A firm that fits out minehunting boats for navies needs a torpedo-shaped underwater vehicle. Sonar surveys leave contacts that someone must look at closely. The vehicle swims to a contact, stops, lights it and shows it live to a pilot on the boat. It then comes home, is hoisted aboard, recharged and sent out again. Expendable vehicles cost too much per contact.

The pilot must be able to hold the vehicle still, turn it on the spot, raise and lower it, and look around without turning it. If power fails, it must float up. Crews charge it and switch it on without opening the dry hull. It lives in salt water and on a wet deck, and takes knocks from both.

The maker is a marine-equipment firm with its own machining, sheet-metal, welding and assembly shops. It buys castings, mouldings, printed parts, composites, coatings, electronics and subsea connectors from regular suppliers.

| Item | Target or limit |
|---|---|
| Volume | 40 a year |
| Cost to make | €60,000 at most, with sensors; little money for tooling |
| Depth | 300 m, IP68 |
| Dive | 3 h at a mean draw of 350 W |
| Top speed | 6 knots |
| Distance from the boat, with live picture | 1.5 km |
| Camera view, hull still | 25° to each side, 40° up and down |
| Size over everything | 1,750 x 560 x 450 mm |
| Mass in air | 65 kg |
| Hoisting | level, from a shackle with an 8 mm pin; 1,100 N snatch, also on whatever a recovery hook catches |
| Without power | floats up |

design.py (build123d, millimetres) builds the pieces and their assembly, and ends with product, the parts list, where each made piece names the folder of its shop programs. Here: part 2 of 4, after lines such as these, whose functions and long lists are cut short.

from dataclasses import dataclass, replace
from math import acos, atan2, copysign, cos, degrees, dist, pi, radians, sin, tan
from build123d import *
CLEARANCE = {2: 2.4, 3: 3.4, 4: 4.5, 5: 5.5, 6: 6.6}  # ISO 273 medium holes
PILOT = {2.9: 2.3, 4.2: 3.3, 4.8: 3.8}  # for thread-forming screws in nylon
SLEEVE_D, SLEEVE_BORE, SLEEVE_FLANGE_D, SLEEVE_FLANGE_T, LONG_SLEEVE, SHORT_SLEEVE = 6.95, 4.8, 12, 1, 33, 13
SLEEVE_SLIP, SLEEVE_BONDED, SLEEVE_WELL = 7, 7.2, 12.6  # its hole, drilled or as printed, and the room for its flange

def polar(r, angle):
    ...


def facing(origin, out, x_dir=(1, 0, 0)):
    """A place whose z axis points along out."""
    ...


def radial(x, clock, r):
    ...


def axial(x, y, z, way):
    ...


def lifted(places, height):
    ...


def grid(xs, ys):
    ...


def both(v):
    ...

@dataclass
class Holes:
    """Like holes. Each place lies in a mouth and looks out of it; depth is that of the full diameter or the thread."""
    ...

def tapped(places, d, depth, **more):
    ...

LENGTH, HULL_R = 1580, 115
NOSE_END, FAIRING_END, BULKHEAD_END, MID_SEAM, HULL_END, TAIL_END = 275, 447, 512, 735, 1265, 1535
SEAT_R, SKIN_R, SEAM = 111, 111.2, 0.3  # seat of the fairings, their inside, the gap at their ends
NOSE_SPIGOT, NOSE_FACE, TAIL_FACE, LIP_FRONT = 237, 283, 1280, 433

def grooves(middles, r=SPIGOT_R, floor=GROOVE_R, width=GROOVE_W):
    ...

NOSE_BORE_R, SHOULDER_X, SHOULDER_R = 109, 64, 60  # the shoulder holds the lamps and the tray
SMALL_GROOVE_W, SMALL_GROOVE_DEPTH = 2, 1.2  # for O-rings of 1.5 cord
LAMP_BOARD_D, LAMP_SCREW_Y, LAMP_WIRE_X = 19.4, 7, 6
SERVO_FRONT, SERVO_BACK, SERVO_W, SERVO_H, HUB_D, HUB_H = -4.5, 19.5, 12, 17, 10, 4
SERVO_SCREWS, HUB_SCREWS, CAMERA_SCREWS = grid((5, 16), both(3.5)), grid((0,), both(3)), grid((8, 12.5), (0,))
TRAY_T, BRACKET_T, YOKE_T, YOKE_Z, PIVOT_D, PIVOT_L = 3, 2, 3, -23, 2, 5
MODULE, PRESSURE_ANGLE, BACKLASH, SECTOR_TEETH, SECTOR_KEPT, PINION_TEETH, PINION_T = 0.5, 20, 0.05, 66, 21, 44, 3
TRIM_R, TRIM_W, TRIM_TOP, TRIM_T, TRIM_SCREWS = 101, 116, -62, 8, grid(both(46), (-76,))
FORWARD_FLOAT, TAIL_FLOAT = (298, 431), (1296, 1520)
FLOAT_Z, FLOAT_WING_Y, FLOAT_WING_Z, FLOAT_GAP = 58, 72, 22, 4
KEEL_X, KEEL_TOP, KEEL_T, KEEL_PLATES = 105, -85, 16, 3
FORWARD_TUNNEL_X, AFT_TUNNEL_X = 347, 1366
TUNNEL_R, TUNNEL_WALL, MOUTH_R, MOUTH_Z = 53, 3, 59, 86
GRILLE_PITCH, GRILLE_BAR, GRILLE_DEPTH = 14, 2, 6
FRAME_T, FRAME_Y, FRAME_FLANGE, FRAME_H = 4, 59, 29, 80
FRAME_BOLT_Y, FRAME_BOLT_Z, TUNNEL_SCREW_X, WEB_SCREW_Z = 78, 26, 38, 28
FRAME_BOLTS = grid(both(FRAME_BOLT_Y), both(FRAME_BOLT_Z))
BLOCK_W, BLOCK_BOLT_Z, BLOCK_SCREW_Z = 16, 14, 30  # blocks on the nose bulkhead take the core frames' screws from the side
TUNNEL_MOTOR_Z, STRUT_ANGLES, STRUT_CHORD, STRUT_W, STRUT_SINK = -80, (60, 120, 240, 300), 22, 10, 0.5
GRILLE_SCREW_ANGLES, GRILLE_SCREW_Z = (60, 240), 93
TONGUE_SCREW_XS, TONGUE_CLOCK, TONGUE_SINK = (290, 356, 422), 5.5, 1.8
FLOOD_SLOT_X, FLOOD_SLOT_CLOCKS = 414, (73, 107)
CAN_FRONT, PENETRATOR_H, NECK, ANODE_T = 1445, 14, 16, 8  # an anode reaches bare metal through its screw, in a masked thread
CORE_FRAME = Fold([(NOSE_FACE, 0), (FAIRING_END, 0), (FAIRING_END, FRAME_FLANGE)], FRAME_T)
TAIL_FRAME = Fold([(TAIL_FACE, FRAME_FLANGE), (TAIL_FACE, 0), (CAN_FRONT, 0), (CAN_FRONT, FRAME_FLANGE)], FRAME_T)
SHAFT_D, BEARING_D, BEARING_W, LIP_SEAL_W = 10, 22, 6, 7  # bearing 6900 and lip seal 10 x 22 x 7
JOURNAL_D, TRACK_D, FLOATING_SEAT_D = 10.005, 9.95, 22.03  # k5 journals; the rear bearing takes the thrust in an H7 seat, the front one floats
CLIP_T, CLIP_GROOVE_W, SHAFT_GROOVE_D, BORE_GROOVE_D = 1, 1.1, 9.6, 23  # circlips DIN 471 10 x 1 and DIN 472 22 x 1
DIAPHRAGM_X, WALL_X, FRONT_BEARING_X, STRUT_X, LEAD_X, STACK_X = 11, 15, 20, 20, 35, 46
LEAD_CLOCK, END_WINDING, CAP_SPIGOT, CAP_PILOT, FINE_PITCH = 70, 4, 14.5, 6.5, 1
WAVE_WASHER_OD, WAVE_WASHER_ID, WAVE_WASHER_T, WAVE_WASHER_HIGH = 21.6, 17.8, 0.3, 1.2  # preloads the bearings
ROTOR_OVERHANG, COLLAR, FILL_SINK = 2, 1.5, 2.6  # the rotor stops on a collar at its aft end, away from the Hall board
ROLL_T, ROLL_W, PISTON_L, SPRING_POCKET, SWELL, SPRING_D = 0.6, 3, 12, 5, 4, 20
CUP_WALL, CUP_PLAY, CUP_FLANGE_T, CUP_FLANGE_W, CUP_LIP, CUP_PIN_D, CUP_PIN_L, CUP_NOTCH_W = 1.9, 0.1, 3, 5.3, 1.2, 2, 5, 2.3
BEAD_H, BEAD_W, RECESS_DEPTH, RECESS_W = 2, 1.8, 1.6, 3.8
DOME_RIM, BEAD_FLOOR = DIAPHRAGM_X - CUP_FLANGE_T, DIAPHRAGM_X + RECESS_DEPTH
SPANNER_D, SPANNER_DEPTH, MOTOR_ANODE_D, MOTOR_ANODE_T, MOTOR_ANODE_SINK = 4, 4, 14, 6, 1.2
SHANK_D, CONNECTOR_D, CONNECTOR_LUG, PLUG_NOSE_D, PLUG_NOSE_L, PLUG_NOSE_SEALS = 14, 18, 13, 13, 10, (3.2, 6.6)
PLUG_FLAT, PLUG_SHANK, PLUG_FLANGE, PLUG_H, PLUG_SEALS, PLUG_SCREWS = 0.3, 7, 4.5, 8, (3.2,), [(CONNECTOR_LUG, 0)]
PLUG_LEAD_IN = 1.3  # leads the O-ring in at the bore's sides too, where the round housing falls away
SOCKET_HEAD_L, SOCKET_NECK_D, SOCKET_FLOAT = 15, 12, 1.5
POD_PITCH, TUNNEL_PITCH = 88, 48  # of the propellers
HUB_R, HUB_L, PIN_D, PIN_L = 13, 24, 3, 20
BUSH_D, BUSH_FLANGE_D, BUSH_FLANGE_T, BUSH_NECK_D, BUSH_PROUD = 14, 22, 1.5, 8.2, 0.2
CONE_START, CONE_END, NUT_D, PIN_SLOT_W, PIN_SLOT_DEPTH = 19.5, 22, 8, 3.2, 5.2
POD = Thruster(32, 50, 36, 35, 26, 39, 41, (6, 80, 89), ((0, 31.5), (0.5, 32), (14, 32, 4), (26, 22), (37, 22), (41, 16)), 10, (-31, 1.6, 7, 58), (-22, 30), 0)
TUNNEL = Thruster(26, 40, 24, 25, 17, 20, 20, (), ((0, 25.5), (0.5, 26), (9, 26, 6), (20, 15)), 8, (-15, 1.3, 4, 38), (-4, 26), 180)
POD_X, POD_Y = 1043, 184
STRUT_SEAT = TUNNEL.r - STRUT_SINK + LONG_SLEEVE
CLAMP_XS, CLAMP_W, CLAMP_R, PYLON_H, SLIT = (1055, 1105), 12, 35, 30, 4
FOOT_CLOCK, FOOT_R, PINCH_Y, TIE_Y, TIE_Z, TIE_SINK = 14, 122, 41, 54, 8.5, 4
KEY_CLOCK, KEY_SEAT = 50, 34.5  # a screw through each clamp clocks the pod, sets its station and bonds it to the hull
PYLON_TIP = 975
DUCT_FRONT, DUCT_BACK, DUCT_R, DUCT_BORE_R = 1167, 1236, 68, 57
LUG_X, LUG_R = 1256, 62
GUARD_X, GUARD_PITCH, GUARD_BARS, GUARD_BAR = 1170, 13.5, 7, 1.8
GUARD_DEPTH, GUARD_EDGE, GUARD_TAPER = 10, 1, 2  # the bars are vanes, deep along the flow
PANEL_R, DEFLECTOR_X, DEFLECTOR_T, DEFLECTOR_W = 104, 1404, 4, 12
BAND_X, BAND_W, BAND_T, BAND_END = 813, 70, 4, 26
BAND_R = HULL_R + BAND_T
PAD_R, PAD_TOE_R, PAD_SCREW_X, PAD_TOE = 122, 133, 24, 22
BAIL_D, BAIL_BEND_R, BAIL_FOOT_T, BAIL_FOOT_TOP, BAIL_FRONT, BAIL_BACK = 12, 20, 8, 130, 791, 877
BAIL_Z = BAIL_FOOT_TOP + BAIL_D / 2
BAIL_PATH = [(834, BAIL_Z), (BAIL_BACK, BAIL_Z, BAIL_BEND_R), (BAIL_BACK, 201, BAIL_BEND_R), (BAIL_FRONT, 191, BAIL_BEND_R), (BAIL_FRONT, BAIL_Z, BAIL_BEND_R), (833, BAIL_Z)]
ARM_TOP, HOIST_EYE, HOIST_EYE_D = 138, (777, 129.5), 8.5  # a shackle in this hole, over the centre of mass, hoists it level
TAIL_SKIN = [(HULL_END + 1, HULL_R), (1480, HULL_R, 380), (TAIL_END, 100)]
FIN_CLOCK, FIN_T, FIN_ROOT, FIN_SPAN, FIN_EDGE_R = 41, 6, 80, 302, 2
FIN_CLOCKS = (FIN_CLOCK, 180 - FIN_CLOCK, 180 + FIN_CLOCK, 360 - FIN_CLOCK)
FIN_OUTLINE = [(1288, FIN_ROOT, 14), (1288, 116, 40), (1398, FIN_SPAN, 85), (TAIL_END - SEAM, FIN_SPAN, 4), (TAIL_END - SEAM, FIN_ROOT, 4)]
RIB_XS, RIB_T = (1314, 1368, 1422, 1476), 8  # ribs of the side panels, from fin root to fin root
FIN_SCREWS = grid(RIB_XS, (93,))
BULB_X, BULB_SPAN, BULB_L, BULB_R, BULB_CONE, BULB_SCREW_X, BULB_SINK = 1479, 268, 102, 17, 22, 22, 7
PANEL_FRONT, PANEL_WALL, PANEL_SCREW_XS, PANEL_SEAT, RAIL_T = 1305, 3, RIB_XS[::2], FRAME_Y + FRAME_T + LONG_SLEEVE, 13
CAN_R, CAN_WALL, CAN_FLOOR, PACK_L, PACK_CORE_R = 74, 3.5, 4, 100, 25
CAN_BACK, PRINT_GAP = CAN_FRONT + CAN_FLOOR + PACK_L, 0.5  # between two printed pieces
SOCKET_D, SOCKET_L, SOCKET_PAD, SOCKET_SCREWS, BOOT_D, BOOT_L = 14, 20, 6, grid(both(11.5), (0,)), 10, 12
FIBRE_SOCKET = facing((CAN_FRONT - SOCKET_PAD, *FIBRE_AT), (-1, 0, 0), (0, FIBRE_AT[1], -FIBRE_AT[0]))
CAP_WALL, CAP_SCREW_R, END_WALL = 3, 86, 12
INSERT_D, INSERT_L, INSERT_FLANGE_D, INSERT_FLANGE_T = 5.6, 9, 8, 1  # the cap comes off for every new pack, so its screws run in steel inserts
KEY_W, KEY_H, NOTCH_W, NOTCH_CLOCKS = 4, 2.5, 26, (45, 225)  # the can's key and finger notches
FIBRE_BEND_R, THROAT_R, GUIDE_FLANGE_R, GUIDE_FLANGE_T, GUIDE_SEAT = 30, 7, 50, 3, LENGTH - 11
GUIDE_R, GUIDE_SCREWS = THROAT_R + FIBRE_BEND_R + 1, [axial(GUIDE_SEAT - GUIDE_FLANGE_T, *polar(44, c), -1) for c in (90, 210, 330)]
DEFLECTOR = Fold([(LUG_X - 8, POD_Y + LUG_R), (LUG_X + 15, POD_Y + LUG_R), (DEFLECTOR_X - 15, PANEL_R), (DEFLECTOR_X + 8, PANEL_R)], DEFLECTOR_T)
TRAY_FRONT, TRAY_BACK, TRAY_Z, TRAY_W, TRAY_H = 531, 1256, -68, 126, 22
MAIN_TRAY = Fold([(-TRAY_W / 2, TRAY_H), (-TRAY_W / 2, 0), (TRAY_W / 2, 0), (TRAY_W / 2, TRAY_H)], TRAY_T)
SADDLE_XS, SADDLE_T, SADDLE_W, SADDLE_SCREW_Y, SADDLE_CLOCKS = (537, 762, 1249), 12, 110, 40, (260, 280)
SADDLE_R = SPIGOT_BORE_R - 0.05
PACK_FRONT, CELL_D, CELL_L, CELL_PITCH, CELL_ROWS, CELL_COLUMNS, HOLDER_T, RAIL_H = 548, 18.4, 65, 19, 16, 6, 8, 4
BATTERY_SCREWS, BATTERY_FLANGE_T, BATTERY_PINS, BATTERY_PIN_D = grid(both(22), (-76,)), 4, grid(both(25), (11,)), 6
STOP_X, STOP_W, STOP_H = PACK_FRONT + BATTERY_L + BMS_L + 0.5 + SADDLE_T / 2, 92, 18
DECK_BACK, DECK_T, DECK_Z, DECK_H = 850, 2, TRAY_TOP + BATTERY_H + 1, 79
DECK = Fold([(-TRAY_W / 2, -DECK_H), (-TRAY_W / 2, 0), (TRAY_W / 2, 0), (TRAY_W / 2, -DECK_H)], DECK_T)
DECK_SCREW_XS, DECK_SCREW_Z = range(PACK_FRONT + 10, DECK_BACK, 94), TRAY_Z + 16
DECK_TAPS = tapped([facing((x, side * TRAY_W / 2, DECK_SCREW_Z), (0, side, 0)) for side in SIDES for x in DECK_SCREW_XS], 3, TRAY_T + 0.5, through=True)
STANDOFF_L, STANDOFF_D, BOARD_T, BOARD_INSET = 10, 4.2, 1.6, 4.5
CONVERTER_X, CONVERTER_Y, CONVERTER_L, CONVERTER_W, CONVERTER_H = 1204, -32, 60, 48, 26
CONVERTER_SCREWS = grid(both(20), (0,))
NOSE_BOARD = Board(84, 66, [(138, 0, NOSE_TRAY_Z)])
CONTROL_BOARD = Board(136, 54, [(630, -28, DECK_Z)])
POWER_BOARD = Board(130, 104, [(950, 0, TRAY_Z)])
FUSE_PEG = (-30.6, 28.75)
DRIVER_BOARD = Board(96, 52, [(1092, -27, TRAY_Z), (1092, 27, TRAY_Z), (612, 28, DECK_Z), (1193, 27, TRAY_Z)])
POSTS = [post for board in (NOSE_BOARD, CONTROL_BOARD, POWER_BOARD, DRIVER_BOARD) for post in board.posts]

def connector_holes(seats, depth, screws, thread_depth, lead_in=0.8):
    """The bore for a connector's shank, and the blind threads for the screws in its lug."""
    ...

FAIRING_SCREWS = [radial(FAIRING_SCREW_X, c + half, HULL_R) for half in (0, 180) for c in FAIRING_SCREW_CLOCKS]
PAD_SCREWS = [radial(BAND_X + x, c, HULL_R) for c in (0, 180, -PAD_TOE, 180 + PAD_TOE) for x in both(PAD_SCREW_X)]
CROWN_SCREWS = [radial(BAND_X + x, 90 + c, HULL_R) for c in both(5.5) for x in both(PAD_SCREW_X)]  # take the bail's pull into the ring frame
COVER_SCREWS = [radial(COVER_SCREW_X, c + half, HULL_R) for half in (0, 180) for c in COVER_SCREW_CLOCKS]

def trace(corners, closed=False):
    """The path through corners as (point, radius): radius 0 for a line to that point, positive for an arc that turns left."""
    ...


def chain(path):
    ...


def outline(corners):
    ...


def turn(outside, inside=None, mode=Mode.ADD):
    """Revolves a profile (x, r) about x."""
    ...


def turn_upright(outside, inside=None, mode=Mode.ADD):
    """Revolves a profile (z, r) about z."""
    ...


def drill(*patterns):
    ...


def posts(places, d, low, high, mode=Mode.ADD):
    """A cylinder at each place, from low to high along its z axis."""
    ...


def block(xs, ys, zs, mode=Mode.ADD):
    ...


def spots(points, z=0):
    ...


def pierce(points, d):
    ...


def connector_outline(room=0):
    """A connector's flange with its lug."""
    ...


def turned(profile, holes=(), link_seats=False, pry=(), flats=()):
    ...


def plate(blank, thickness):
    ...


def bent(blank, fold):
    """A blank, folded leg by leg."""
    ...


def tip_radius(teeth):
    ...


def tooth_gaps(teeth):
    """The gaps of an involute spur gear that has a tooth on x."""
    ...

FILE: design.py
PINION = ([(0, tip_radius(PINION_TEETH)), (PINION_T, tip_radius(PINION_TEETH))],
          [(0, HUB_D / 2 + 0.03), (PINION_T - BRACKET_T, HUB_D / 2 + 0.03), (PINION_T - BRACKET_T, 0), (PINION_T, 0)])
PINION_HOLES = Holes([axial(PINION_T, *at, 1) for at in HUB_SCREWS], CLEARANCE[2], BRACKET_T + 0.2, through=True)


def make_tilt_pinion():
    """Its recess centres it on the servo's hub."""
    with BuildPart() as pinion:
        turn(*PINION)
        extrude([Plane.YZ * gap for gap in tooth_gaps(PINION_TEETH)], PINION_T, dir=(1, 0, 0), mode=Mode.SUBTRACT)
        drill(PINION_HOLES)
    return pinion.part


# Trim

def trim_weight_blank():
    with BuildSketch() as blank:
        Circle(TRIM_R)
        with Locations((0, TRIM_TOP)):
            Rectangle(TRIM_W, TRIM_R, align=(Align.CENTER, Align.MAX), mode=Mode.INTERSECT)
        fillet(blank.vertices(), 3)
        pierce(TRIM_SCREWS, 6)
    return blank.sketch


def make_trim_weight():
    return plate(trim_weight_blank(), TRIM_T)


def keel_plate_blank():
    with BuildSketch() as blank:
        Circle(NOSE_BORE_R)
        with Locations((0, KEEL_TOP)):
            Rectangle(2 * HULL_R, HULL_R, align=(Align.CENTER, Align.MAX), mode=Mode.INTERSECT)
        fillet(blank.vertices(), 3)
    return blank.sketch


def make_keel_plate():
    return plate(keel_plate_blank(), KEEL_T)


def make_forward_float():
    """Foam, cast into the upper fairing against a former. It arches over the frames and cables, and leaves the flood slots open."""
    with BuildPart() as foam:
        turn([(x, SKIN_R) for x in FORWARD_FLOAT])
        split(bisect_by=Plane.XY.offset(FLOAT_WING_Z))
        block(FORWARD_FLOAT, both(FLOAT_WING_Y), (0, FLOAT_Z), Mode.SUBTRACT)
        posts([Pos(FORWARD_TUNNEL_X, 0, 0)], 2 * (MOUTH_R + FLOAT_GAP), 0, HULL_R, Mode.SUBTRACT)
        flood_slots(FLOAT_WING_Z)
    return foam.part


def make_tail_float():
    """The same in the upper tail cover, clear of the tunnel, the fibre can and the fins' screws."""
    with BuildPart() as foam:
        turn(skin(HULL_R - SKIN_R))
        block(TAIL_FLOAT, both(HULL_R), (FLOAT_Z, HULL_R), Mode.INTERSECT)
        extrude(between_fins(90, 90 - FIN_CLOCK, FIN_T + FLOAT_GAP), 300, mode=Mode.INTERSECT)
        posts([Pos(AFT_TUNNEL_X, 0, 0)], 2 * (MOUTH_R + FLOAT_GAP), 0, HULL_R, Mode.SUBTRACT)
        turn([(x, CAN_R + FLOAT_GAP) for x in (CAN_FRONT - SOCKET_L, TAIL_END)], mode=Mode.SUBTRACT)
    return foam.part


# Sleeves

def sleeve_profile(length):
    """x runs out from the face under the flange."""
    r, flange = SLEEVE_D / 2, SLEEVE_FLANGE_D / 2
    return ([(-length, r - 0.2), (0.5 - length, r), (0, r), (0, flange), (SLEEVE_FLANGE_T, flange)],
            [(-length, SLEEVE_BORE / 2), (SLEEVE_FLANGE_T, SLEEVE_BORE / 2)])


def make_long_sleeve():
    return turned(sleeve_profile(LONG_SLEEVE))


def make_short_sleeve():
    return turned(sleeve_profile(SHORT_SLEEVE))


# Tunnel sections

def frame_blank(fold, tunnel_x, flange, web, more=()):
    """flange is the leg that is bolted to a bulkhead, web the leg that carries the tunnel."""
    with BuildSketch() as blank:
        RectangleRounded(fold.length, FRAME_H, 8, align=(Align.MIN, Align.CENTER))
        pierce([*((fold.flat(flange, fold.path[flange][0], FRAME_BOLT_Y - FRAME_Y), z) for z in both(FRAME_BOLT_Z)), *more], 5.8)
        pierce([(fold.flat(web, tunnel_x + x, 0), z) for x, z in grid(both(TUNNEL_SCREW_X), both(WEB_SCREW_Z))], 4.8)
        pierce([(fold.flat(web, tunnel_x, 0), 0)], 36)  # lets the water through
    return blank.sketch


def core_frame_blank():
    return frame_blank(CORE_FRAME, FORWARD_TUNNEL_X, 1, 0, grid((BLOCK_W / 2,), both(BLOCK_SCREW_Z)))


def make_core_frame():
    return bent(core_frame_blank(), CORE_FRAME)


BLOCK_HOLES = [Holes([axial(BLOCK_W, -BLOCK_W / 2, z, 1) for z in both(BLOCK_BOLT_Z)], CLEARANCE[5], BLOCK_W + 0.5, through=True),
               tapped([facing((BLOCK_W / 2, 0, z), (0, 1, 0)) for z in both(BLOCK_SCREW_Z)], 5, 10)]


def block_outline():
    return outline([(y, z, 1) for y, z in ring_section(-BLOCK_W, 0, *both(FRAME_H / 2))])


def make_frame_block():
    with BuildPart() as piece:
        extrude(Plane.YZ * block_outline(), BLOCK_W)
        drill(*BLOCK_HOLES)
    return piece.part


PANEL_SCREWS = grid(PANEL_SCREW_XS, both(WEB_SCREW_Z))
TAIL_FRAME_HOLES = [tapped([*spots(PANEL_SCREWS, FRAME_T), *(axial(CAN_FRONT, z, FRAME_BOLT_Y - FRAME_Y, 1) for z in both(FRAME_BOLT_Z))], 4, FRAME_T + 0.5, through=True)]


def tail_frame_blank():
    return frame_blank(TAIL_FRAME, AFT_TUNNEL_X, 0, 1)


def make_tail_frame():
    with BuildPart() as frame:
        add(bent(tail_frame_blank(), TAIL_FRAME))
        drill(*TAIL_FRAME_HOLES)
    return frame.part


def around_tunnel(angle, r, z):
    return facing((*polar(r, angle), z), (*polar(1, angle), 0), (0, 0, 1))


STRUTS = [around_tunnel(a, STRUT_SEAT, TUNNEL_MOTOR_Z + STRUT_X) for a in STRUT_ANGLES]
STRUT_BORES = Holes(STRUTS, SLEEVE_SLIP, LONG_SLEEVE, through=True)
GRILLE_SCREWS = [around_tunnel(a, MOUTH_R, GRILLE_SCREW_Z) for a in GRILLE_SCREW_ANGLES]
TUNNEL_BOSSES = [facing((x, s * FRAME_Y, z), (0, s, 0)) for s in (1, -1) for x, z in grid(both(TUNNEL_SCREW_X), both(WEB_SCREW_Z))]


def make_tunnel():
    """A pipe with a bell mouth below, a seat for the grille above and four struts for the motor."""
    outer = TUNNEL_R + TUNNEL_WALL
    with BuildPart() as tunnel:
        turn_upright([(-120, MOUTH_R), (6 - MOUTH_Z, MOUTH_R), (10 - MOUTH_Z, outer), (MOUTH_Z - 10, outer), (MOUTH_Z - 6, MOUTH_R), (120, MOUTH_R)])
        posts(TUNNEL_BOSSES, 11, -26, 0)
        turn_upright([(-121, outer + 1), (-98, outer + 1), (-MOUTH_Z, TUNNEL_R, 20), (MOUTH_Z, TUNNEL_R), (MOUTH_Z, outer + PRINT_GAP), (121, outer + PRINT_GAP)], mode=Mode.SUBTRACT)
        with BuildSketch(*STRUTS):
            SlotOverall(STRUT_CHORD, STRUT_W)
        extrude(amount=TUNNEL.r - 2 - STRUT_SEAT)
        posts(STRUTS, SLEEVE_WELL, TUNNEL_R + 1 - STRUT_SEAT, 0)
        posts([Pos()], 2 * TUNNEL.r, -100, 0, Mode.SUBTRACT)
        turn([(-70, HULL_R - 0.3), (70, HULL_R - 0.3)], mode=Mode.INTERSECT)
        drill(STRUT_BORES)
        posts(TUNNEL_BOSSES, PILOT[4.2], -14, 1, Mode.SUBTRACT)
        posts(GRILLE_SCREWS, 3.3, -4, 1, Mode.SUBTRACT)
        with BuildSketch(around_tunnel(0, outer + 1, TUNNEL_MOTOR_Z + LEAD_X)):  # way for the motor's socket
            SlotOverall(CONNECTOR_D + 12, CONNECTOR_D + 4, rotation=90)
        extrude(amount=-9, mode=Mode.SUBTRACT)
    return tunnel.part


def make_grille():
    with BuildPart() as grille:
        with BuildSketch(Plane.XY.offset(MOUTH_Z)):
            for angle in (0, 90):
                with Locations(Rot(0, 0, angle)), GridLocations(GRILLE_PITCH, 0, 7, 1):
                    Rectangle(GRILLE_BAR, 2 * MOUTH_R)
            Circle(TUNNEL_R + 1, mode=Mode.INTERSECT)
        extrude(amount=40)
        turn([(-70, HULL_R - 1 - GRILLE_DEPTH), (70, HULL_R - 1 - GRILLE_DEPTH)], mode=Mode.SUBTRACT)
        rim = TUNNEL_R + TUNNEL_WALL
        turn_upright([(MOUTH_Z, rim), (130, rim)], [(MOUTH_Z, TUNNEL_R), (130, TUNNEL_R)])
        posts(GRILLE_SCREWS, 8, -12, -4)
        turn([(-70, HULL_R - 1), (70, HULL_R - 1)], mode=Mode.INTERSECT)
        posts(GRILLE_SCREWS, PILOT[2.9], -13, 0, Mode.SUBTRACT)
    return grille.part


def sector(corners, start, end, mode=Mode.ADD):
    """Revolves corners (x, r) about the hull's axis between two clock angles."""
    revolve(Rot(start, 0, 0) * outline(corners), Axis.X, end - start, mode=mode)


def ring_section(front, back, inner, outer):
    return [(front, inner), (back, inner), (back, outer), (front, outer)]


def tongue_screws(clock):
    return [radial(x, clock - TONGUE_CLOCK, HULL_R) for x in TONGUE_SCREW_XS]


def flood_slots(r):
    with BuildPart(mode=Mode.PRIVATE) as slots:
        with BuildSketch(*[radial(FLOOD_SLOT_X, c, r) for c in FLOOD_SLOT_CLOCKS]):
            SlotOverall(22, 14)
        extrude(amount=HULL_R + 2 - r)
    add(slots.part, mode=Mode.SUBTRACT)

def make_fairing_half():
    """The upper half; the lower is the same, turned over. Each has a tongue on one side and screw seats on the other."""
    with BuildPart() as half:
        sector(ring_section(NOSE_END + SEAM, FAIRING_END - SEAM, SKIN_R, HULL_R), 0.1, 179.9)
        sector(ring_section(NOSE_FACE + 1, LIP_FRONT - 1, 101, SEAT_R), -10, 8)
        sector(ring_section(NOSE_FACE + 1, LIP_FRONT - 1, 105, SKIN_R + 1), 0.1, 8)
        posts([Pos(FORWARD_TUNNEL_X, 0, 0)], 2 * MOUTH_R + 1, 60, 120, Mode.SUBTRACT)
        flood_slots(105)
        drill(Holes(tongue_screws(180), 5.4, 5, through=True, steps=((13, TONGUE_SINK),)),
              Holes(tongue_screws(0), PILOT[4.8], 15, through=True),
              Holes(FAIRING_SCREWS[:4], CLEARANCE[4], 5, through=True))
    return half.part


# Thrusters

def housing_profile(t):
    thread, dome, seat = t.thread / 2, t.dome_thread / 2, FRONT_BEARING_X - WAVE_WASHER_HIGH
    outside = [(0, t.r - 0.5), (0.5, t.r), *grooves(t.rings, t.r, t.r - 0.8, 2), (t.length - 0.5, t.r), (t.length, t.r - 0.5)]
    inside = [(0, dome), (DOME_RIM, dome), (DOME_RIM, dome + 0.3), (DIAPHRAGM_X, dome + 0.3),  # dome's thread and relief
              (DIAPHRAGM_X, t.bore + RECESS_W), (BEAD_FLOOR, t.bore + RECESS_W), (BEAD_FLOOR, t.bore),  # cup's seat and the bead's recess
              (WALL_X, t.bore), (WALL_X, 8.8), (seat, 8.8), (seat, FLOATING_SEAT_D / 2),
              (FRONT_BEARING_X + BEARING_W, FLOATING_SEAT_D / 2), (FRONT_BEARING_X + BEARING_W + 0.5, BEARING_D / 2 + 0.5),
              (FRONT_BEARING_X + BEARING_W + 0.5, t.stator / 2 - 1.2), (STACK_X, t.stator / 2 - 1.2), (STACK_X, t.stator / 2 + 0.025),
              (t.length - 18, t.stator / 2 + 0.025), (t.length - 18, thread + 0.3), (t.length - 15, thread + 0.3), (t.length - 15, thread),  # cap's relief and thread
              (t.length - CAP_PILOT - 0.5, thread), (t.length - CAP_PILOT - 0.5, t.pilot / 2), (t.length - 1.2, t.pilot / 2), (t.length, t.pilot / 2 + 0.5)]
    return outside, inside


def cap_profile(t):
    tip, pilot, thread = t.length - CAP_SPIGOT, t.pilot / 2 - 0.02, t.thread / 2
    shoulder, mouth = t.length - CAP_PILOT, t.rear_bearing - CLIP_GROOVE_W - 2
    outside = [(tip, thread - 0.7), (tip + 0.7, thread), *grooves([shoulder - 1], thread, thread - 0.8, 2)[:3], (shoulder, pilot - 0.4), (shoulder + 0.4, pilot),
               *grooves([t.seal], pilot, t.pilot / 2 - SMALL_GROOVE_DEPTH, SMALL_GROOVE_W), (t.length, pilot),
               *((t.length + x, *rest) for x, *rest in t.cap_outside)]
    inside = [(tip, thread - 4), (mouth, 15), (mouth, BEARING_D / 2 + 0.5), (mouth + 0.5, BEARING_D / 2),
              *grooves([t.rear_bearing - CLIP_GROOVE_W / 2], BEARING_D / 2, BORE_GROOVE_D / 2, CLIP_GROOVE_W),
              (t.rear_bearing + BEARING_W, BEARING_D / 2), (t.rear_bearing + BEARING_W, 8.8), (t.end - LIP_SEAL_W - 0.5, 8.8),
              (t.end - LIP_SEAL_W - 0.5, BEARING_D / 2), (t.end - 0.5, BEARING_D / 2), (t.end, BEARING_D / 2 + 0.3)]
    return outside, inside


def cup_hollow(t, out=0, ahead=0):
    """The steps of the cup's inside, from the spring's seat to the cylinder, set off outward and forward."""
    seat, step, pocket = t.spring[0] - ahead, t.skirt - SWELL - ahead, SPRING_D / 2 + 0.5 + out
    return [(seat, pocket), (step, pocket), (step, t.bore + out)]


def cup_profile(t):
    """The compensator's cylinder. Its lip holds the diaphragm's bead in the recess."""
    outside, flange, lip = cup_hollow(t, CUP_WALL, CUP_WALL), t.bore + CUP_FLANGE_W, BEAD_FLOOR - ROLL_T
    return ([*outside, (DOME_RIM, t.bore + CUP_WALL), (DOME_RIM, flange), (DIAPHRAGM_X, flange), (DIAPHRAGM_X, t.bore + CUP_LIP), (lip, t.bore + CUP_LIP)],
            [(outside[0][0], CLEARANCE[3] / 2), (t.spring[0], CLEARANCE[3] / 2), *cup_hollow(t), (lip - 0.5, t.bore), (lip, t.bore + 0.5)])


def dome_profile(t):
    """Its rim presses the cup home while its shoulder is still open. The hole in its tip lets in the sea, and a depth gauge that reads the oil level."""
    thread, hollow = t.dome_thread / 2, cup_hollow(t, CUP_WALL + CUP_PLAY, CUP_WALL + 0.6)
    outside = [(-t.dome, t.r, min(t.r - 3, t.dome - 2)), (-SEAM - 0.5, t.r), (-SEAM, t.r - 0.5), (-SEAM, thread - 0.8), (2, thread - 0.8), (2, thread),
               (DOME_RIM - 0.7, thread), (DOME_RIM, thread - 0.7)]
    inside = [(-t.dome, 3), (hollow[0][0], 3), *hollow, (DOME_RIM - 0.5, hollow[-1][1]), (DOME_RIM, hollow[-1][1] + 0.5)]
    return outside, inside


def piston_profile(t):
    r, pocket = t.bore - ROLL_W, SPRING_D / 2 + 0.5
    return [(0, r - 0.5), (0.5, r), (PISTON_L, r, 1.5), (PISTON_L, r - 2)], [(0, pocket), (SPRING_POCKET, pocket), (SPRING_POCKET, 0), (PISTON_L, 0)]


PISTON_TAP = tapped([axial(SPRING_POCKET, 0, 0, -1)], 3, 4.5)  # a screw through the cup's tip holds the piston back until the motor is closed and filled


def cone_at(r):
    """How far into the hub the shaft's cone has that radius."""
    return CONE_END - (CONE_END - CONE_START) * (2 * r - NUT_D) / (TRACK_D - NUT_D)


def shaft_profile(t, stock=0):
    """stock is left on the journals and the seal's track for grinding."""
    journal, seat, (front, back) = JOURNAL_D / 2 + stock, t.rotor_bore / 2 - 0.02, t.rotor
    nut, clip, track = t.hub + CONE_END, t.rear_bearing + BEARING_W, journal if stock else TRACK_D / 2
    return [(FRONT_BEARING_X, JOURNAL_D / 2 - 0.5), (FRONT_BEARING_X + 0.5 + stock, journal), (FRONT_BEARING_X + BEARING_W, journal), (FRONT_BEARING_X + BEARING_W, 6.5),
            (front, 6.5), (front, seat - 0.5), (front + 0.5, seat), (back, seat), (back, seat + COLLAR), (back + COLLAR, seat + COLLAR),
            (back + COLLAR, 6.5), (t.rear_bearing, 6.5), (t.rear_bearing, journal),
            (clip, journal), (clip, SHAFT_GROOVE_D / 2), (clip + CLIP_GROOVE_W, SHAFT_GROOVE_D / 2), (clip + CLIP_GROOVE_W, track), (t.hub + cone_at(track), track), (nut, NUT_D / 2),
            *grooves([nut + 1.5], NUT_D / 2, 3.1, 3)[1:], (t.tip - 0.9, NUT_D / 2), (t.tip, 3.1)], [(FRONT_BEARING_X, 0), (t.tip - 2, 0), (t.tip, 1.15)]


def pin_hole(t):
    return [Holes([radial(t.pin, 90, SHAFT_D / 2)], PIN_D, SHAFT_D + 0.5, through=True, reamed=True)]


def oil_holes(t):
    """One to fill and one to bleed"""
    return tapped([radial(LEAD_X, c, t.r) for c in (90, 270)], 4, 9, through=True, steps=((9, FILL_SINK),))


def spanner_holes(x, r):
    return Holes([radial(x, c, r) for c in (0, 180)], 0, SPANNER_DEPTH, steps=((SPANNER_D, SPANNER_DEPTH),))


def cap_holes(t):
    return spanner_holes(t.length + 4, t.r)


def cup_pin(t):
    """The pin's inner end, in the notch of the cup's flange."""
    return radial(DIAPHRAGM_X - CUP_FLANGE_T / 2, 0, t.bore + RECESS_W + 0.2)


def cup_pin_hole(t):
    return Holes([radial(cup_pin(t).position.X, 0, t.r)], CUP_PIN_D - 0.02, t.r - t.dome_thread / 2, through=True, reamed=True)


def cup(t):
    with BuildPart() as piece:
        turn(*cup_profile(t))
        with BuildSketch(Plane.YZ.offset(DOME_RIM)), Locations((t.bore + RECESS_W, 0)):
            SlotOverall(3 * CUP_NOTCH_W, CUP_NOTCH_W, align=(Align.MIN, Align.CENTER))
        extrude(amount=CUP_FLANGE_T, mode=Mode.SUBTRACT)
    return piece.part


MOTOR_ANODE_SEAT = tapped([radial(STRUT_X, 180, TUNNEL.r)], 4, 8.5, steps=((MOTOR_ANODE_D + 1, MOTOR_ANODE_SINK),))
STRUT_TAPS = tapped([radial(STRUT_X, a, TUNNEL.r) for a in STRUT_ANGLES], 4, 8.5, steps=((SLEEVE_SLIP + 1, STRUT_SINK),))
KEY_TAPS = tapped([radial(x + CLAMP_W / 2 - POD_X, c, POD.r) for x, c in zip(CLAMP_XS, (KEY_CLOCK, -KEY_CLOCK))], 3, 4.3)
POD_HOUSING_HOLES = [oil_holes(POD), cup_pin_hole(POD), *connector_holes([POD.plug], 10, PLUG_SCREWS, 4.3, PLUG_LEAD_IN), KEY_TAPS]
TUNNEL_HOUSING_HOLES = [oil_holes(TUNNEL), cup_pin_hole(TUNNEL), *connector_holes([TUNNEL.plug], 10, PLUG_SCREWS, 5, PLUG_LEAD_IN), MOTOR_ANODE_SEAT, STRUT_TAPS]


def make_pod_housing():
    return turned(housing_profile(POD), POD_HOUSING_HOLES, flats=[POD.plug])


def make_pod_cap():
    return turned(cap_profile(POD), [cap_holes(POD)])


def make_pod_dome():
    return turned(dome_profile(POD), [spanner_holes(*POD.spanner)])


def make_pod_cup():
    return cup(POD)


def make_pod_piston():
    return turned(piston_profile(POD), [PISTON_TAP])


def make_pod_spring():
    return make_ring(SPRING_D - 2 * POD.spring[1], SPRING_D, POD.spring_l)


def make_pod_shaft():
    return turned(shaft_profile(POD), pin_hole(POD))


def make_tunnel_motor_housing():
    return turned(housing_profile(TUNNEL), TUNNEL_HOUSING_HOLES, flats=[TUNNEL.plug])


def make_tunnel_motor_cap():
    return turned(cap_profile(TUNNEL), [cap_holes(TUNNEL)])


def make_tunnel_motor_dome():
    return turned(dome_profile(TUNNEL), [spanner_holes(*TUNNEL.spanner)])


def make_tunnel_cup():
    return cup(TUNNEL)


def make_tunnel_piston():
    return turned(piston_profile(TUNNEL), [PISTON_TAP])


def make_tunnel_spring():
    return make_ring(SPRING_D - 2 * TUNNEL.spring[1], SPRING_D, TUNNEL.spring_l)


def make_tunnel_shaft():
    return turned(shaft_profile(TUNNEL), pin_hole(TUNNEL))


BUSH = ([(0, BUSH_FLANGE_D / 2), (BUSH_FLANGE_T, BUSH_FLANGE_D / 2), (BUSH_FLANGE_T, BUSH_D / 2 - 0.05), (HUB_L - 0.3, BUSH_D / 2 - 0.05), (HUB_L, BUSH_D / 2 - 0.35)],
        [(0, SHAFT_D / 2 + 0.3), (0.3, SHAFT_D / 2), *((cone_at(d / 2), d / 2) for d in (SHAFT_D, BUSH_NECK_D)), (HUB_L, BUSH_NECK_D / 2)])
PROPELLER_BORE = Holes([axial(HUB_L - BUSH_PROUD, 0, 0, 1)], BUSH_D, HUB_L, through=True)


def make_propeller_bush():
    with BuildPart() as bush:
        turn(*BUSH)
        block((0, PIN_SLOT_DEPTH), both(PIN_SLOT_W / 2), both(BUSH_FLANGE_D), Mode.SUBTRACT)
    return bush.part


def propeller(radius, pitch, blades, hand, chords):
    """Blades of constant pitch on a hub with a slot for the drive pin."""
    with BuildPart() as blade:
        for k, chord in enumerate(chords):
            share = k / (len(chords) - 1)
            r = 6 + share * (radius - 5)
            with BuildSketch(Plane.XY.offset(r)):
                Ellipse(chord / 2, 2.6 - 1.5 * share, rotation=hand * (degrees(atan2(pitch, 2 * pi * r)) - 90))
        loft()
        turn([(-HUB_L, radius), (HUB_L, radius)], mode=Mode.INTERSECT)
    with BuildPart() as piece:
        turn([(BUSH_FLANGE_T, HUB_R), (HUB_L - BUSH_PROUD, HUB_R, 2)])
        add([Pos(HUB_L / 2, 0, 0) * Rot(45 + k * 360 / blades, 0, 0) * blade.part for k in range(blades)])
        drill(PROPELLER_BORE)
        block((0, PIN_SLOT_DEPTH), both(PIN_D / 2 + 0.2), both(PIN_L / 2 + 0.5), Mode.SUBTRACT)
    return piece.part


def make_port_propeller():
    return propeller(DUCT_BORE_R - 2, POD_PITCH, 4, -1, (17, 27, 37, 42))


def make_starboard_propeller():
    return propeller(DUCT_BORE_R - 2, POD_PITCH, 4, 1, (17, 27, 37, 42))


def make_tunnel_propeller():
    return propeller(TUNNEL_R - 2, TUNNEL_PITCH, 3, 1, (17, 26, 33, 36))


# Pylon and duct, built on the pod's axis with the hull toward +y

def clear_hull_and_pod(front, back):
    with Locations(Pos((front + back) / 2, POD_Y, 0) * Rot(0, 90, 0)):
        Cylinder(HULL_R + SEAM, back - front, mode=Mode.SUBTRACT)
    turn([(POD_X - POD.dome - SEAM, POD.r + SEAM, POD.r - 3), (POD_X + POD.length + 15, POD.r + SEAM), (POD_X + POD.length + 27, 22 + SEAM), (DUCT_BACK, 22 + SEAM)], mode=Mode.SUBTRACT)


CLAMP_FEET = [Pos(0, POD_Y, 0) * radial(CLAMP_W / 2, 180 + c, FOOT_R) for c in both(FOOT_CLOCK)]
CLAMP_TIES = [axial(CLAMP_W, TIE_Y, z, 1) for z in both(TIE_Z)]
PINCH = Pos(CLAMP_W / 2, PINCH_Y, PYLON_H / 2)
CLAMP_BORE, CLAMP_KEY = 2 * POD.r + 0.04, radial(CLAMP_W / 2, KEY_CLOCK, KEY_SEAT)
CLAMP_HOLES = [Holes(CLAMP_TIES, 4.6, CLAMP_W + 0.5, through=True, steps=((9, TIE_SINK),)),
               Holes(CLAMP_FEET, CLEARANCE[6], 8, through=True),
               Holes([CLAMP_KEY], 3.2, CLAMP_R - POD.r, through=True),
               Holes([PINCH], CLEARANCE[4], PYLON_H / 2 - 1, through=True),
               tapped([facing((CLAMP_W / 2, PINCH_Y, -PYLON_H / 2), (0, 0, -1))], 4, PYLON_H / 2 - 1, through=True)]


def clamp_outline():
    out, along = Vector(polar(1, 180 - FOOT_CLOCK)), Vector(polar(1, 90 - FOOT_CLOCK))
    toe = Vector(POD_Y, 0) + out * FOOT_R + along * 8
    ankle = toe - along * ((toe.Y - PYLON_H / 2) / along.Y)
    side = [(0, PYLON_H / 2), (ankle.X, ankle.Y, 5.5), (toe.X, toe.Y, 1), ((toe - out * 12).X, (toe - out * 12).Y)]
    with BuildSketch() as shape:
        Circle(CLAMP_R)
        add(outline([*side, *((y, -z, *r) for y, z, *r in side[::-1])]))
        fillet(shape.vertices().filter_by_position(Axis.X, POD.r - 2, CLAMP_R - 1), 5.5)
        pierce([(POD_Y, 0)], 2 * HULL_R)
        with Locations(Rot(0, 0, KEY_CLOCK) * Pos(KEY_SEAT, 0)):
            Rectangle(CLAMP_R - POD.r, CLAMP_W, align=(Align.MIN, Align.CENTER), mode=Mode.SUBTRACT)
    return shape.sketch


def make_pylon_clamp():
    """A split ring round the motor, on two legs that are bolted to the hull."""
    with BuildPart() as clamp:
        extrude(Plane.YZ * clamp_outline(), CLAMP_W)
        turn([(-1, CLAMP_BORE / 2), (CLAMP_W + 1, CLAMP_BORE / 2)], mode=Mode.SUBTRACT)
        block((-1, CLAMP_W + 1), (0, POD_Y), both(SLIT / 2), Mode.SUBTRACT)
        drill(*CLAMP_HOLES)
    return clamp.part


def make_pylon_nose():
    with BuildPart() as nose:
        for x, edge, height in ((PYLON_TIP, 66, 12), (PYLON_TIP + 4, 58, 19), (1004, 30, PYLON_H), (CLAMP_XS[0], 8, PYLON_H)):
            with BuildSketch(Plane.YZ.offset(x)), Locations((edge, 0)):
                RectangleRounded(100 - edge, height, height / 2 - 0.5, align=(Align.MIN, Align.CENTER))
        loft(ruled=True)
        clear_hull_and_pod(PYLON_TIP - 5, CLAMP_XS[0] + 5)
        posts([axial(CLAMP_XS[0], TIE_Y, z, 1) for z in both(TIE_Z)], PILOT[4.2], -13, 1, Mode.SUBTRACT)
    return nose.part


def make_pylon_filler():
    with BuildPart() as filler:
        block((CLAMP_XS[0] + CLAMP_W + SEAM, CLAMP_XS[1] - SEAM), (20, 80), both(PYLON_H / 2))
        clear_hull_and_pod(CLAMP_XS[0], CLAMP_XS[1] + 5)
        extrude(radial(POD_X + LEAD_X, 0, 0) * connector_outline(SOCKET_FLOAT), 90, mode=Mode.SUBTRACT)
        block((CLAMP_XS[0], POD_X + LEAD_X), (0, 90), both(CONNECTOR_D / 2 + SOCKET_FLOAT), Mode.SUBTRACT)
    return filler.part


def make_duct():
    """Nozzle, inlet guard, three struts, a foot on the aft clamp and a lug for the line deflector."""
    foot, hub = CLAMP_XS[1] + CLAMP_W, (DUCT_FRONT + 1, DUCT_FRONT + 15)
    flank = [(GUARD_X, GUARD_EDGE / 2), (GUARD_X + GUARD_TAPER, GUARD_BAR / 2), (GUARD_X + GUARD_DEPTH - GUARD_TAPER, GUARD_BAR / 2), (GUARD_X + GUARD_DEPTH, GUARD_EDGE / 2)]
    with BuildPart() as duct:
        for plane in (Plane.XY, Plane.XZ):
            with BuildSketch(plane), GridLocations(0, GUARD_PITCH, 1, GUARD_BARS):
                add(outline([*flank, *((x, -y) for x, y in flank[::-1])]))
            extrude(amount=DUCT_R, both=True)
        turn([(x, DUCT_R - 4) for x in hub], mode=Mode.INTERSECT)
        with BuildSketch(*[radial(sum(hub) / 2, c, 20) for c in (90, 180, 270)]):
            SlotOverall(13, 5)
        extrude(amount=44.5)
        taper = [(foot, PYLON_H / 2), (foot + 20, PYLON_H / 2, 40), (hub[1] - 1, 2.5)]
        extrude(Plane.XZ.offset(-20) * outline([*taper, *((x, -z, *r) for x, z, *r in taper[::-1])]), -45)
        turn([(hub[0], 28.5), (hub[1], 27)])
        turn([(DUCT_FRONT, DUCT_R + 0.3, 2.5), (DUCT_FRONT + 8, DUCT_R - 0.4), (DUCT_FRONT + 9, DUCT_R - 1.4), (DUCT_BACK, 60.5, 1)],
             [(DUCT_FRONT, 62.5, 4), (DUCT_FRONT + 14, DUCT_BORE_R, 35), (DUCT_BACK - 20, DUCT_BORE_R), (DUCT_BACK, 58, 1)])
        with BuildSketch(radial(LUG_X - 16, 180, LUG_R)):
            SlotOverall(50, 18)
        extrude(amount=-4.5)
        posts([radial(LUG_X, 180, LUG_R)], 9, -12.5, -1)
        clear_hull_and_pod(foot - 5, DUCT_BACK)
        posts([axial(foot, TIE_Y, z, -1) for z in both(TIE_Z)], PILOT[4.2], -13, 1, Mode.SUBTRACT)
        posts([radial(LUG_X, 180, LUG_R)], PILOT[4.2], -13, 1, Mode.SUBTRACT)
    return duct.part


def line_deflector_blank():
    with BuildSketch() as blank:
        SlotOverall(DEFLECTOR.length, DEFLECTOR_W, align=(Align.MIN, Align.CENTER))
        pierce([(DEFLECTOR.flat(0, LUG_X, POD_Y + LUG_R), 0), (DEFLECTOR.flat(2, DEFLECTOR_X, PANEL_R), 0)], 4.8)
    return blank.sketch


def make_line_deflector():
    """Keeps the fibre out of the gap between duct and tail."""
    return bent(line_deflector_blank(), DEFLECTOR)


# Lifting band

BAND_HOLES = [Holes(lifted(PAD_SCREWS + CROWN_SCREWS, BAND_T), CLEARANCE[6], BAND_T + 0.5, through=True)]


def make_band():
    with BuildPart() as band:
        sector(ring_section(BAND_X - BAND_W / 2, BAND_X + BAND_W / 2, HULL_R, BAND_R), -BAND_END, 180 + BAND_END)
        drill(*BAND_HOLES)
    return band.part


def bail_foot_blank():
    """It cradles the bail's forward corner, and runs on as an arm with a toe over the joint."""
    front, back, tip = BAND_X - BAND_W / 2, BAND_X + BAND_W / 2, MID_SEAM - 8
    with BuildSketch() as blank:
        add(outline([(tip, ARM_TOP - 2, 2), (tip, 121, 1.5), (tip + 4, 121, 1.5), (tip + 4, 129, 3), (MID_SEAM + 18, 129, 5), (MID_SEAM + 20, 121, 3), (front - 1, 121, 3),
                     (front + 2, BAND_R), (back - 3, BAND_R), (back + 8, 124, 3), (back + 8, BAIL_FOOT_TOP, 2), (BAIL_FRONT + BAIL_BEND_R, BAIL_FOOT_TOP),
                     (BAIL_FRONT, ARM_TOP + 12), (front - 1, ARM_TOP, 14)]))
        pierce([(BAIL_FRONT + BAIL_BEND_R, BAIL_Z + BAIL_BEND_R)], 2 * BAIL_BEND_R + BAIL_D + 0.2)
    return blank.sketch


BAIL_FOOT_HOLES = [Holes(spots(grid(range(BAND_X - 17, BAND_X + 32, 16), ((BAND_R + BAIL_FOOT_TOP) / 2,)), BAIL_FOOT_T), 5, BAIL_FOOT_T + 0.5, through=True),
                   Holes(spots([HOIST_EYE], BAIL_FOOT_T), HOIST_EYE_D, BAIL_FOOT_T + 0.5, through=True)]


def make_bail_foot():
    with BuildPart() as foot:
        extrude(bail_foot_blank(), BAIL_FOOT_T)
        drill(*BAIL_FOOT_HOLES)
    return foot.part


def make_bail():
    with BuildPart() as bail:
        with BuildSketch(Plane.YZ.offset(BAIL_PATH[0][0])), Locations((0, BAIL_Z)):
            Circle(BAIL_D / 2)
        sweep(path=Plane.XZ * chain(trace(BAIL_PATH)))
    return bail.part


PAD_HOLES = [Holes([radial(x, 0, PAD_R) for x in both(PAD_SCREW_X)], 7, 6, through=True),
             Holes([radial(x, -PAD_TOE, PAD_TOE_R) for x in both(PAD_SCREW_X)], 7, 17, through=True, steps=((13, PAD_TOE_R - PAD_R),))]


def pad_outline():
    toe = lambda along: tuple(a + b for a, b in zip(polar(PAD_TOE_R, -PAD_TOE), polar(along, 90 - PAD_TOE)))
    with BuildSketch() as shape:
        add(outline([(105, 31), (118, 31, 1), (PAD_R, 16, 20), (PAD_R, -31, 9), (*toe(14), 3), (*toe(-10.5), 2), polar(105, -BAND_END - 0.5)]))
        Circle(BAND_R, mode=Mode.SUBTRACT)
    return shape.sketch


def make_cradle_pad():
    with BuildPart() as pad:
        extrude(Plane.YZ * pad_outline(), BAND_W / 2, both=True)
        drill(*PAD_HOLES)
    return pad.part


# Tail

def skin(inset=0):
    return [(x, r - inset, *rounding) for x, r, *rounding in TAIL_SKIN]


def between_fins(middle, half_angle, inset):
    """The wedge about the clock angle middle that stays inset from the middle planes of two fins."""
    apex = Vector(polar(inset / sin(radians(half_angle)), middle))
    corners = [apex, *(apex + Vector(polar(250, middle + a)) for a in both(half_angle))]
    return Plane.YZ.offset(HULL_END - 5) * outline([(c.X, c.Y) for c in corners])


def fin_place(clock):
    return Rot(clock, 0, 0)


CAP_SCREWS = [axial(TAIL_END, *polar(CAP_SCREW_R, c), 1) for c in (0, 90, 180, 270)]
INSERT_HOLES = Holes(CAP_SCREWS, INSERT_D, END_WALL + 1, through=True, steps=((INSERT_FLANGE_D + PRINT_GAP, INSERT_FLANGE_T),))
ROOT_SCREWS = [fin_place(c) * Pos(x, r, 0) * Rot(turn_over, 0, 0) * Pos(0, 0, FIN_T / 2) for c, turn_over in zip(FIN_CLOCKS, (0, 180, 0, 180)) for x, r in FIN_SCREWS]


def make_tail_cover():
    """The upper cover; the lower is the same, turned over."""
    with BuildPart() as cover:
        turn(skin(), skin(HULL_R - SKIN_R))
        turn([(TAIL_END - END_WALL, 101), (TAIL_END, 98)], [(TAIL_END - END_WALL, CAN_R + PRINT_GAP), (TAIL_END, CAN_R + PRINT_GAP)])
        extrude(between_fins(90, 90 - FIN_CLOCK, FIN_T / 2 + SEAM), 300, mode=Mode.INTERSECT)
        posts([Pos(AFT_TUNNEL_X, 0, 0)], 2 * MOUTH_R + 1, 60, 120, Mode.SUBTRACT)
        posts(COVER_SCREWS[:2], CLEARANCE[4], -5, 1, Mode.SUBTRACT)
        drill(replace(INSERT_HOLES, places=CAP_SCREWS[1:2]))
    return cover.part


PANEL_SEATS = [facing((x, PANEL_SEAT, z), (0, 1, 0)) for x, z in PANEL_SCREWS]


def make_side_panel():
    """Bolted to a tail frame on four posts; the rail along each edge carries a fin, and ribs take the fins' moment."""
    with BuildPart() as hollow:
        turn([(PANEL_FRONT - 1, PANEL_R - PANEL_WALL), (TAIL_END - END_WALL - 8, PANEL_R - PANEL_WALL), (TAIL_END - END_WALL, PANEL_R - PANEL_WALL - 2)])
        extrude(between_fins(0, FIN_CLOCK, FIN_T / 2 + RAIL_T), 300, mode=Mode.INTERSECT)
        for x in RIB_XS:
            block((x - RIB_T / 2, x + RIB_T / 2), (0, HULL_R), both(HULL_R), Mode.SUBTRACT)
        posts(PANEL_SEATS, SLEEVE_WELL + 4, -4, 8, Mode.SUBTRACT)
    with BuildPart() as panel:
        turn([(PANEL_FRONT, PANEL_R), (TAIL_END - 15, PANEL_R, 40), TAIL_SKIN[-1]],
             [(PANEL_FRONT, FIN_ROOT + 2), (TAIL_END - END_WALL, FIN_ROOT + 2), (TAIL_END - END_WALL, CAN_R + PRINT_GAP), (TAIL_END, CAN_R + PRINT_GAP)])
        extrude(between_fins(0, FIN_CLOCK, FIN_T / 2), 300, mode=Mode.INTERSECT)
        add(hollow.part, mode=Mode.SUBTRACT)
        posts(PANEL_SEATS, 14, -LONG_SLEEVE, -1)
        posts([radial(DEFLECTOR_X, 0, PANEL_R)], 10, -13, -1)
        posts(PANEL_SEATS, SLEEVE_WELL, 0, 8, Mode.SUBTRACT)
        posts(PANEL_SEATS, SLEEVE_BONDED, -LONG_SLEEVE, 0, Mode.SUBTRACT)
        posts([radial(DEFLECTOR_X, 0, PANEL_R)], PILOT[4.2], -14, 1, Mode.SUBTRACT)
        drill(replace(INSERT_HOLES, places=CAP_SCREWS[:1]))
        posts(ROOT_SCREWS[:4] + ROOT_SCREWS[-4:], PILOT[4.8], -FIN_T - RAIL_T - 1, 0, Mode.SUBTRACT)
    return panel.part


def make_fibre_can():
    with BuildPart() as can:
        turn([(CAN_FRONT, CAN_R), (CAN_BACK - 0.5, CAN_R)])
        ears = [axial(CAN_FRONT, *at, 1) for at in FRAME_BOLTS]
        posts(ears, 20, 0, SHORT_SLEEVE)
        with BuildSketch(FIBRE_SOCKET):
            SlotOverall(32, SOCKET_D + 5)
        extrude(amount=-SOCKET_PAD)
        turn([(CAN_FRONT + CAN_FLOOR, CAN_R - CAN_WALL), (CAN_BACK - 2, CAN_R - CAN_WALL), (CAN_BACK, CAN_R - CAN_WALL + 1)], mode=Mode.SUBTRACT)
        key = CAN_R - CAN_WALL - KEY_H  # turns the pack to its socket before the plug comes near
        extrude(Plane.XZ * outline([(CAN_FRONT + 1, key), (CAN_BACK - 6, key), (CAN_BACK - 1, CAN_R - 1), (CAN_FRONT + 1, CAN_R - 1)]), KEY_W / 2, both=True)
        posts([radial(CAN_BACK, c, CAN_R) for c in NOTCH_CLOCKS], NOTCH_W, -2 * CAN_WALL, 1, Mode.SUBTRACT)
        posts(ears, SLEEVE_BONDED, 0, SHORT_SLEEVE, Mode.SUBTRACT)
        posts([FIBRE_SOCKET], SOCKET_D + 2 * SEAM, -SOCKET_PAD - CAN_FLOOR, 1, Mode.SUBTRACT)
        posts([FIBRE_SOCKET * at for at in spots(SOCKET_SCREWS)], PILOT[2.9], -SOCKET_PAD - CAN_FLOOR, 1, Mode.SUBTRACT)
        posts([axial(CAN_FRONT, 0, 0, 1)], 70, -1, CAN_FLOOR + 1, Mode.SUBTRACT)  # floods and drains
    return can.part


# A bell mouth: led off at any angle, the fibre lies on its least bend radius.
FIBRE_GUIDE = ([(CAN_BACK + 0.5, THROAT_R + 5), (GUIDE_SEAT - GUIDE_FLANGE_T, THROAT_R + 11), (GUIDE_SEAT - GUIDE_FLANGE_T, GUIDE_FLANGE_R), (GUIDE_SEAT, GUIDE_FLANGE_R),
                (GUIDE_SEAT, GUIDE_R), (LENGTH, GUIDE_R)], [(CAN_BACK + 0.5, THROAT_R), (LENGTH, THROAT_R, FIBRE_BEND_R), (LENGTH, GUIDE_R - 0.5)])
GUIDE_HOLES = [Holes(GUIDE_SCREWS, 3.2, GUIDE_FLANGE_T + 0.2, through=True)]


def make_tail_cap():
    start = TAIL_SKIN[-1][1]
    with BuildPart() as cap:
        turn([(TAIL_END, start), (LENGTH, start - 12, 50)],
             [(TAIL_END, CAN_R + PRINT_GAP), (CAN_BACK, CAN_R + PRINT_GAP), (CAN_BACK, CAN_R - 10), (CAN_BACK + CAP_WALL, CAN_R - 10), (CAN_BACK + CAP_WALL, 88),
              (LENGTH - CAP_WALL, 70, 30), (LENGTH - CAP_WALL, GUIDE_FLANGE_R), (GUIDE_SEAT, GUIDE_FLANGE_R), (GUIDE_SEAT, GUIDE_R + SEAM), (LENGTH, GUIDE_R + SEAM)])
        posts(GUIDE_SCREWS, PILOT[2.9], -GUIDE_FLANGE_T - 8.5, 0, Mode.SUBTRACT)
        posts(CAP_SCREWS, SLEEVE_BONDED, 0, SHORT_SLEEVE, Mode.SUBTRACT)
        posts(CAP_SCREWS, SLEEVE_WELL, SHORT_SLEEVE, 50, Mode.SUBTRACT)  # these wells also flood and drain the cap
    return cap.part


def make_fibre_guide():
    return turned(FIBRE_GUIDE, GUIDE_HOLES)

FIN_HOLES = [Holes(spots(FIN_SCREWS, FIN_T / 2), 5.4, FIN_T + 0.2, through=True),
             Holes(spots([(BULB_X + x, BULB_SPAN) for x in both(BULB_SCREW_X)], FIN_T / 2), CLEARANCE[4], FIN_T + 0.2, through=True)]


def fin(holes):
    with BuildPart() as piece:
        extrude(Pos(0, 0, -FIN_T / 2) * outline(FIN_OUTLINE), FIN_T)
        fillet(piece.edges().filter_by(Plane.XY), FIN_EDGE_R)
        drill(*holes)
    return piece.part


def make_upper_fin():
    return fin(FIN_HOLES[:1])


def make_lower_fin():
    return fin(FIN_HOLES)


BULB = ([(-BULB_L / 2, 6), (BULB_CONE - BULB_L / 2, BULB_R, 8), (BULB_L / 2 - BULB_CONE, BULB_R, 8), (BULB_L / 2, 6)], None)
BULB_HOLES = [Holes([Pos(-BULB_SCREW_X, 0, BULB_R)], CLEARANCE[4], BULB_R - 2, through=True, steps=((9, BULB_SINK),)),
              tapped([facing((BULB_SCREW_X, 0, FIN_T / 2), (0, 0, -1))], 4, 8.2)]


def make_bulb_half():
    """Ballast: two halves clamp the tip of each lower fin, with one screw from each side."""
    with BuildPart() as half:
        turn(*BULB)
        split(bisect_by=Plane.XY.offset(FIN_T / 2))
        drill(*BULB_HOLES)
    return half.part


# Tray and boards

def main_tray_blank():
    """The blank's y is the station."""
    floor = lambda points: [(MAIN_TRAY.flat(1, -y, 0), x) for x, y in points]
    with BuildSketch() as blank:
        add(outline([(0, TRAY_FRONT, 5), (MAIN_TRAY.length, TRAY_FRONT, 5), (MAIN_TRAY.length, TRAY_BACK, 5), (0, TRAY_BACK, 5)]))
        pierce(floor(grid((*SADDLE_XS, STOP_X), both(SADDLE_SCREW_Y))), CLEARANCE[4])
        pierce(floor((CONVERTER_X + x, CONVERTER_Y + y) for x, y in CONVERTER_SCREWS), CLEARANCE[3])
        pierce(floor((x, y) for x, y, z in POSTS if z == TRAY_Z), STANDOFF_D)
    return blank.sketch


TRAY_PLACE = Pos(0, 0, TRAY_Z) * Rot(0, 0, -90)
MAIN_TRAY_HOLES = [replace(DECK_TAPS, places=[TRAY_PLACE.inverse() * place for place in DECK_TAPS.places])]


def make_main_tray():
    with BuildPart() as tray:
        add(bent(main_tray_blank(), MAIN_TRAY))
        drill(*MAIN_TRAY_HOLES)
    return tray.part


def deck_blank():
    """The blank's y is the station."""
    walls = lambda z: [DECK.flat(leg, DECK.path[leg][0], z - DECK_Z) for leg in (0, 2)]
    with BuildSketch() as blank:
        add(outline([(0, PACK_FRONT, 5), (DECK.length, PACK_FRONT, 5), (DECK.length, DECK_BACK, 5), (0, DECK_BACK, 5)]))
        pierce(grid(walls(DECK_SCREW_Z), DECK_SCREW_XS), CLEARANCE[3])
        pierce([(DECK.flat(1, -y, 0), x) for x, y, z in POSTS if z == DECK_Z], STANDOFF_D)
        with Locations(*grid(walls(-22), [x + DECK_SCREW_XS.step / 2 for x in DECK_SCREW_XS[:-1]])):
            RectangleRounded(46, 76, 8, mode=Mode.SUBTRACT)
    return blank.sketch


def make_deck():
    """Bridges the battery, and carries the boards and looms above it."""
    return bent(deck_blank(), DECK)


STOP_HOLES = [Holes([axial(-SADDLE_T / 2, *at, -1) for at in BATTERY_PINS], BATTERY_PIN_D + 0.5, SADDLE_T + 0.5, through=True, lead_in=1),
              tapped([facing((0, y, 0), (0, 0, -1)) for y in both(SADDLE_SCREW_Y)], 4, 8.5)]


def stop_outline():
    return outline([(-STOP_W / 2, 0), (STOP_W / 2, 0), (STOP_W / 2, STOP_H, 4), (-STOP_W / 2, STOP_H, 4)])


def make_battery_stop():
    with BuildPart() as stop:
        extrude(Plane.YZ * stop_outline(), SADDLE_T / 2, both=True)
        drill(*STOP_HOLES)
    return stop.part


SADDLE_HOLES = [tapped(spots(grid((0,), both(SADDLE_SCREW_Y)), TRAY_Z), 4, 8.5), tapped([radial(0, c, SADDLE_R) for c in SADDLE_CLOCKS], 4, 11.5),
                tapped([axial(-SADDLE_T / 2, *at, -1) for at in BATTERY_SCREWS], 5, SADDLE_T + 0.5, through=True)]


def saddle_outline():
    with BuildSketch() as shape:
        Circle(SADDLE_R)
        with Locations((0, TRAY_Z)):
            Rectangle(SADDLE_W, 50, align=(Align.CENTER, Align.MAX), mode=Mode.INTERSECT)
    return shape.sketch


def make_tray_saddle():
    """Carries the tray in a spigot's bore, and leads its heat to the hull."""
    with BuildPart() as saddle:
        extrude(Plane.YZ * saddle_outline(), SADDLE_T / 2, both=True)
        drill(*SADDLE_HOLES)
    return saddle.part


def bare_board(board, *pegs):
    with BuildPart() as piece:
        with BuildSketch():
            Rectangle(board.length, board.width)
            pierce(board.holes, 3.2)
            for peg in pegs:
                pierce([peg], 2.4)
        extrude(amount=BOARD_T)
    return piece.part


def make_nose_board():
    return bare_board(NOSE_BOARD)


def make_control_board():
    return bare_board(CONTROL_BOARD)


def make_power_board():
    return bare_board(POWER_BOARD, FUSE_PEG)


def make_driver_board():
    return bare_board(DRIVER_BOARD)


def make_lamp_board():
    with BuildPart() as piece:
        with BuildSketch():
            Circle(LAMP_BOARD_D / 2)
            pierce(grid((0,), both(LAMP_SCREW_Y)), 2.2)
        extrude(amount=BOARD_T)
    return piece.part


# Bought parts

HEADS = {"ISO4762": {2: (3.8, 2, 1.5), 3: (5.5, 3, 2.5), 4: (7, 4, 3), 5: (8.5, 5, 4), 6: (10, 6, 5)},  # head diameter, height, key
         "ISO7380": {3: (5.7, 1.65, 2), 4: (7.6, 2.2, 2.5), 6: (10.5, 3.3, 4)},
         "TAPPING": {2.9: (5.5, 2.4, 2), 4.2: (8, 3.5, 3), 4.8: (9.1, 4, 3)}}
HEXAGON_HEADS = {5: (8, 3.5)}  # ISO 4017: across flats, height


def hexagon(across, low, high, mode=Mode.ADD):
    extrude(Pos(0, 0, low) * outline([polar(across / 2 / cos(pi / 6), a) for a in range(0, 360, 60)]), high - low, mode=mode)


def make_screw(name):
    standard, size = name.split()
    d, length = map(float, size.lstrip("M").split("x"))
    shank = [(-length, 0.38 * d), (0.12 * d - length, d / 2), (0, d / 2)]
    with BuildPart() as screw:
        if standard == "ISO4017":
            across, height = HEXAGON_HEADS[d]
            turn_upright(shank)
            hexagon(across, 0, height)
        else:
            head, height, key = HEADS[standard][d]
            crown = [(height, head / 2, 0.1 * d)] if standard == "ISO4762" else [(0.6 * height, head / 2, 0.5 * height), (height, 0.28 * head)]
            turn_upright([*shank, (0, head / 2), *crown])
            hexagon(key, 0.4 * height, height, Mode.SUBTRACT)
    return screw.part
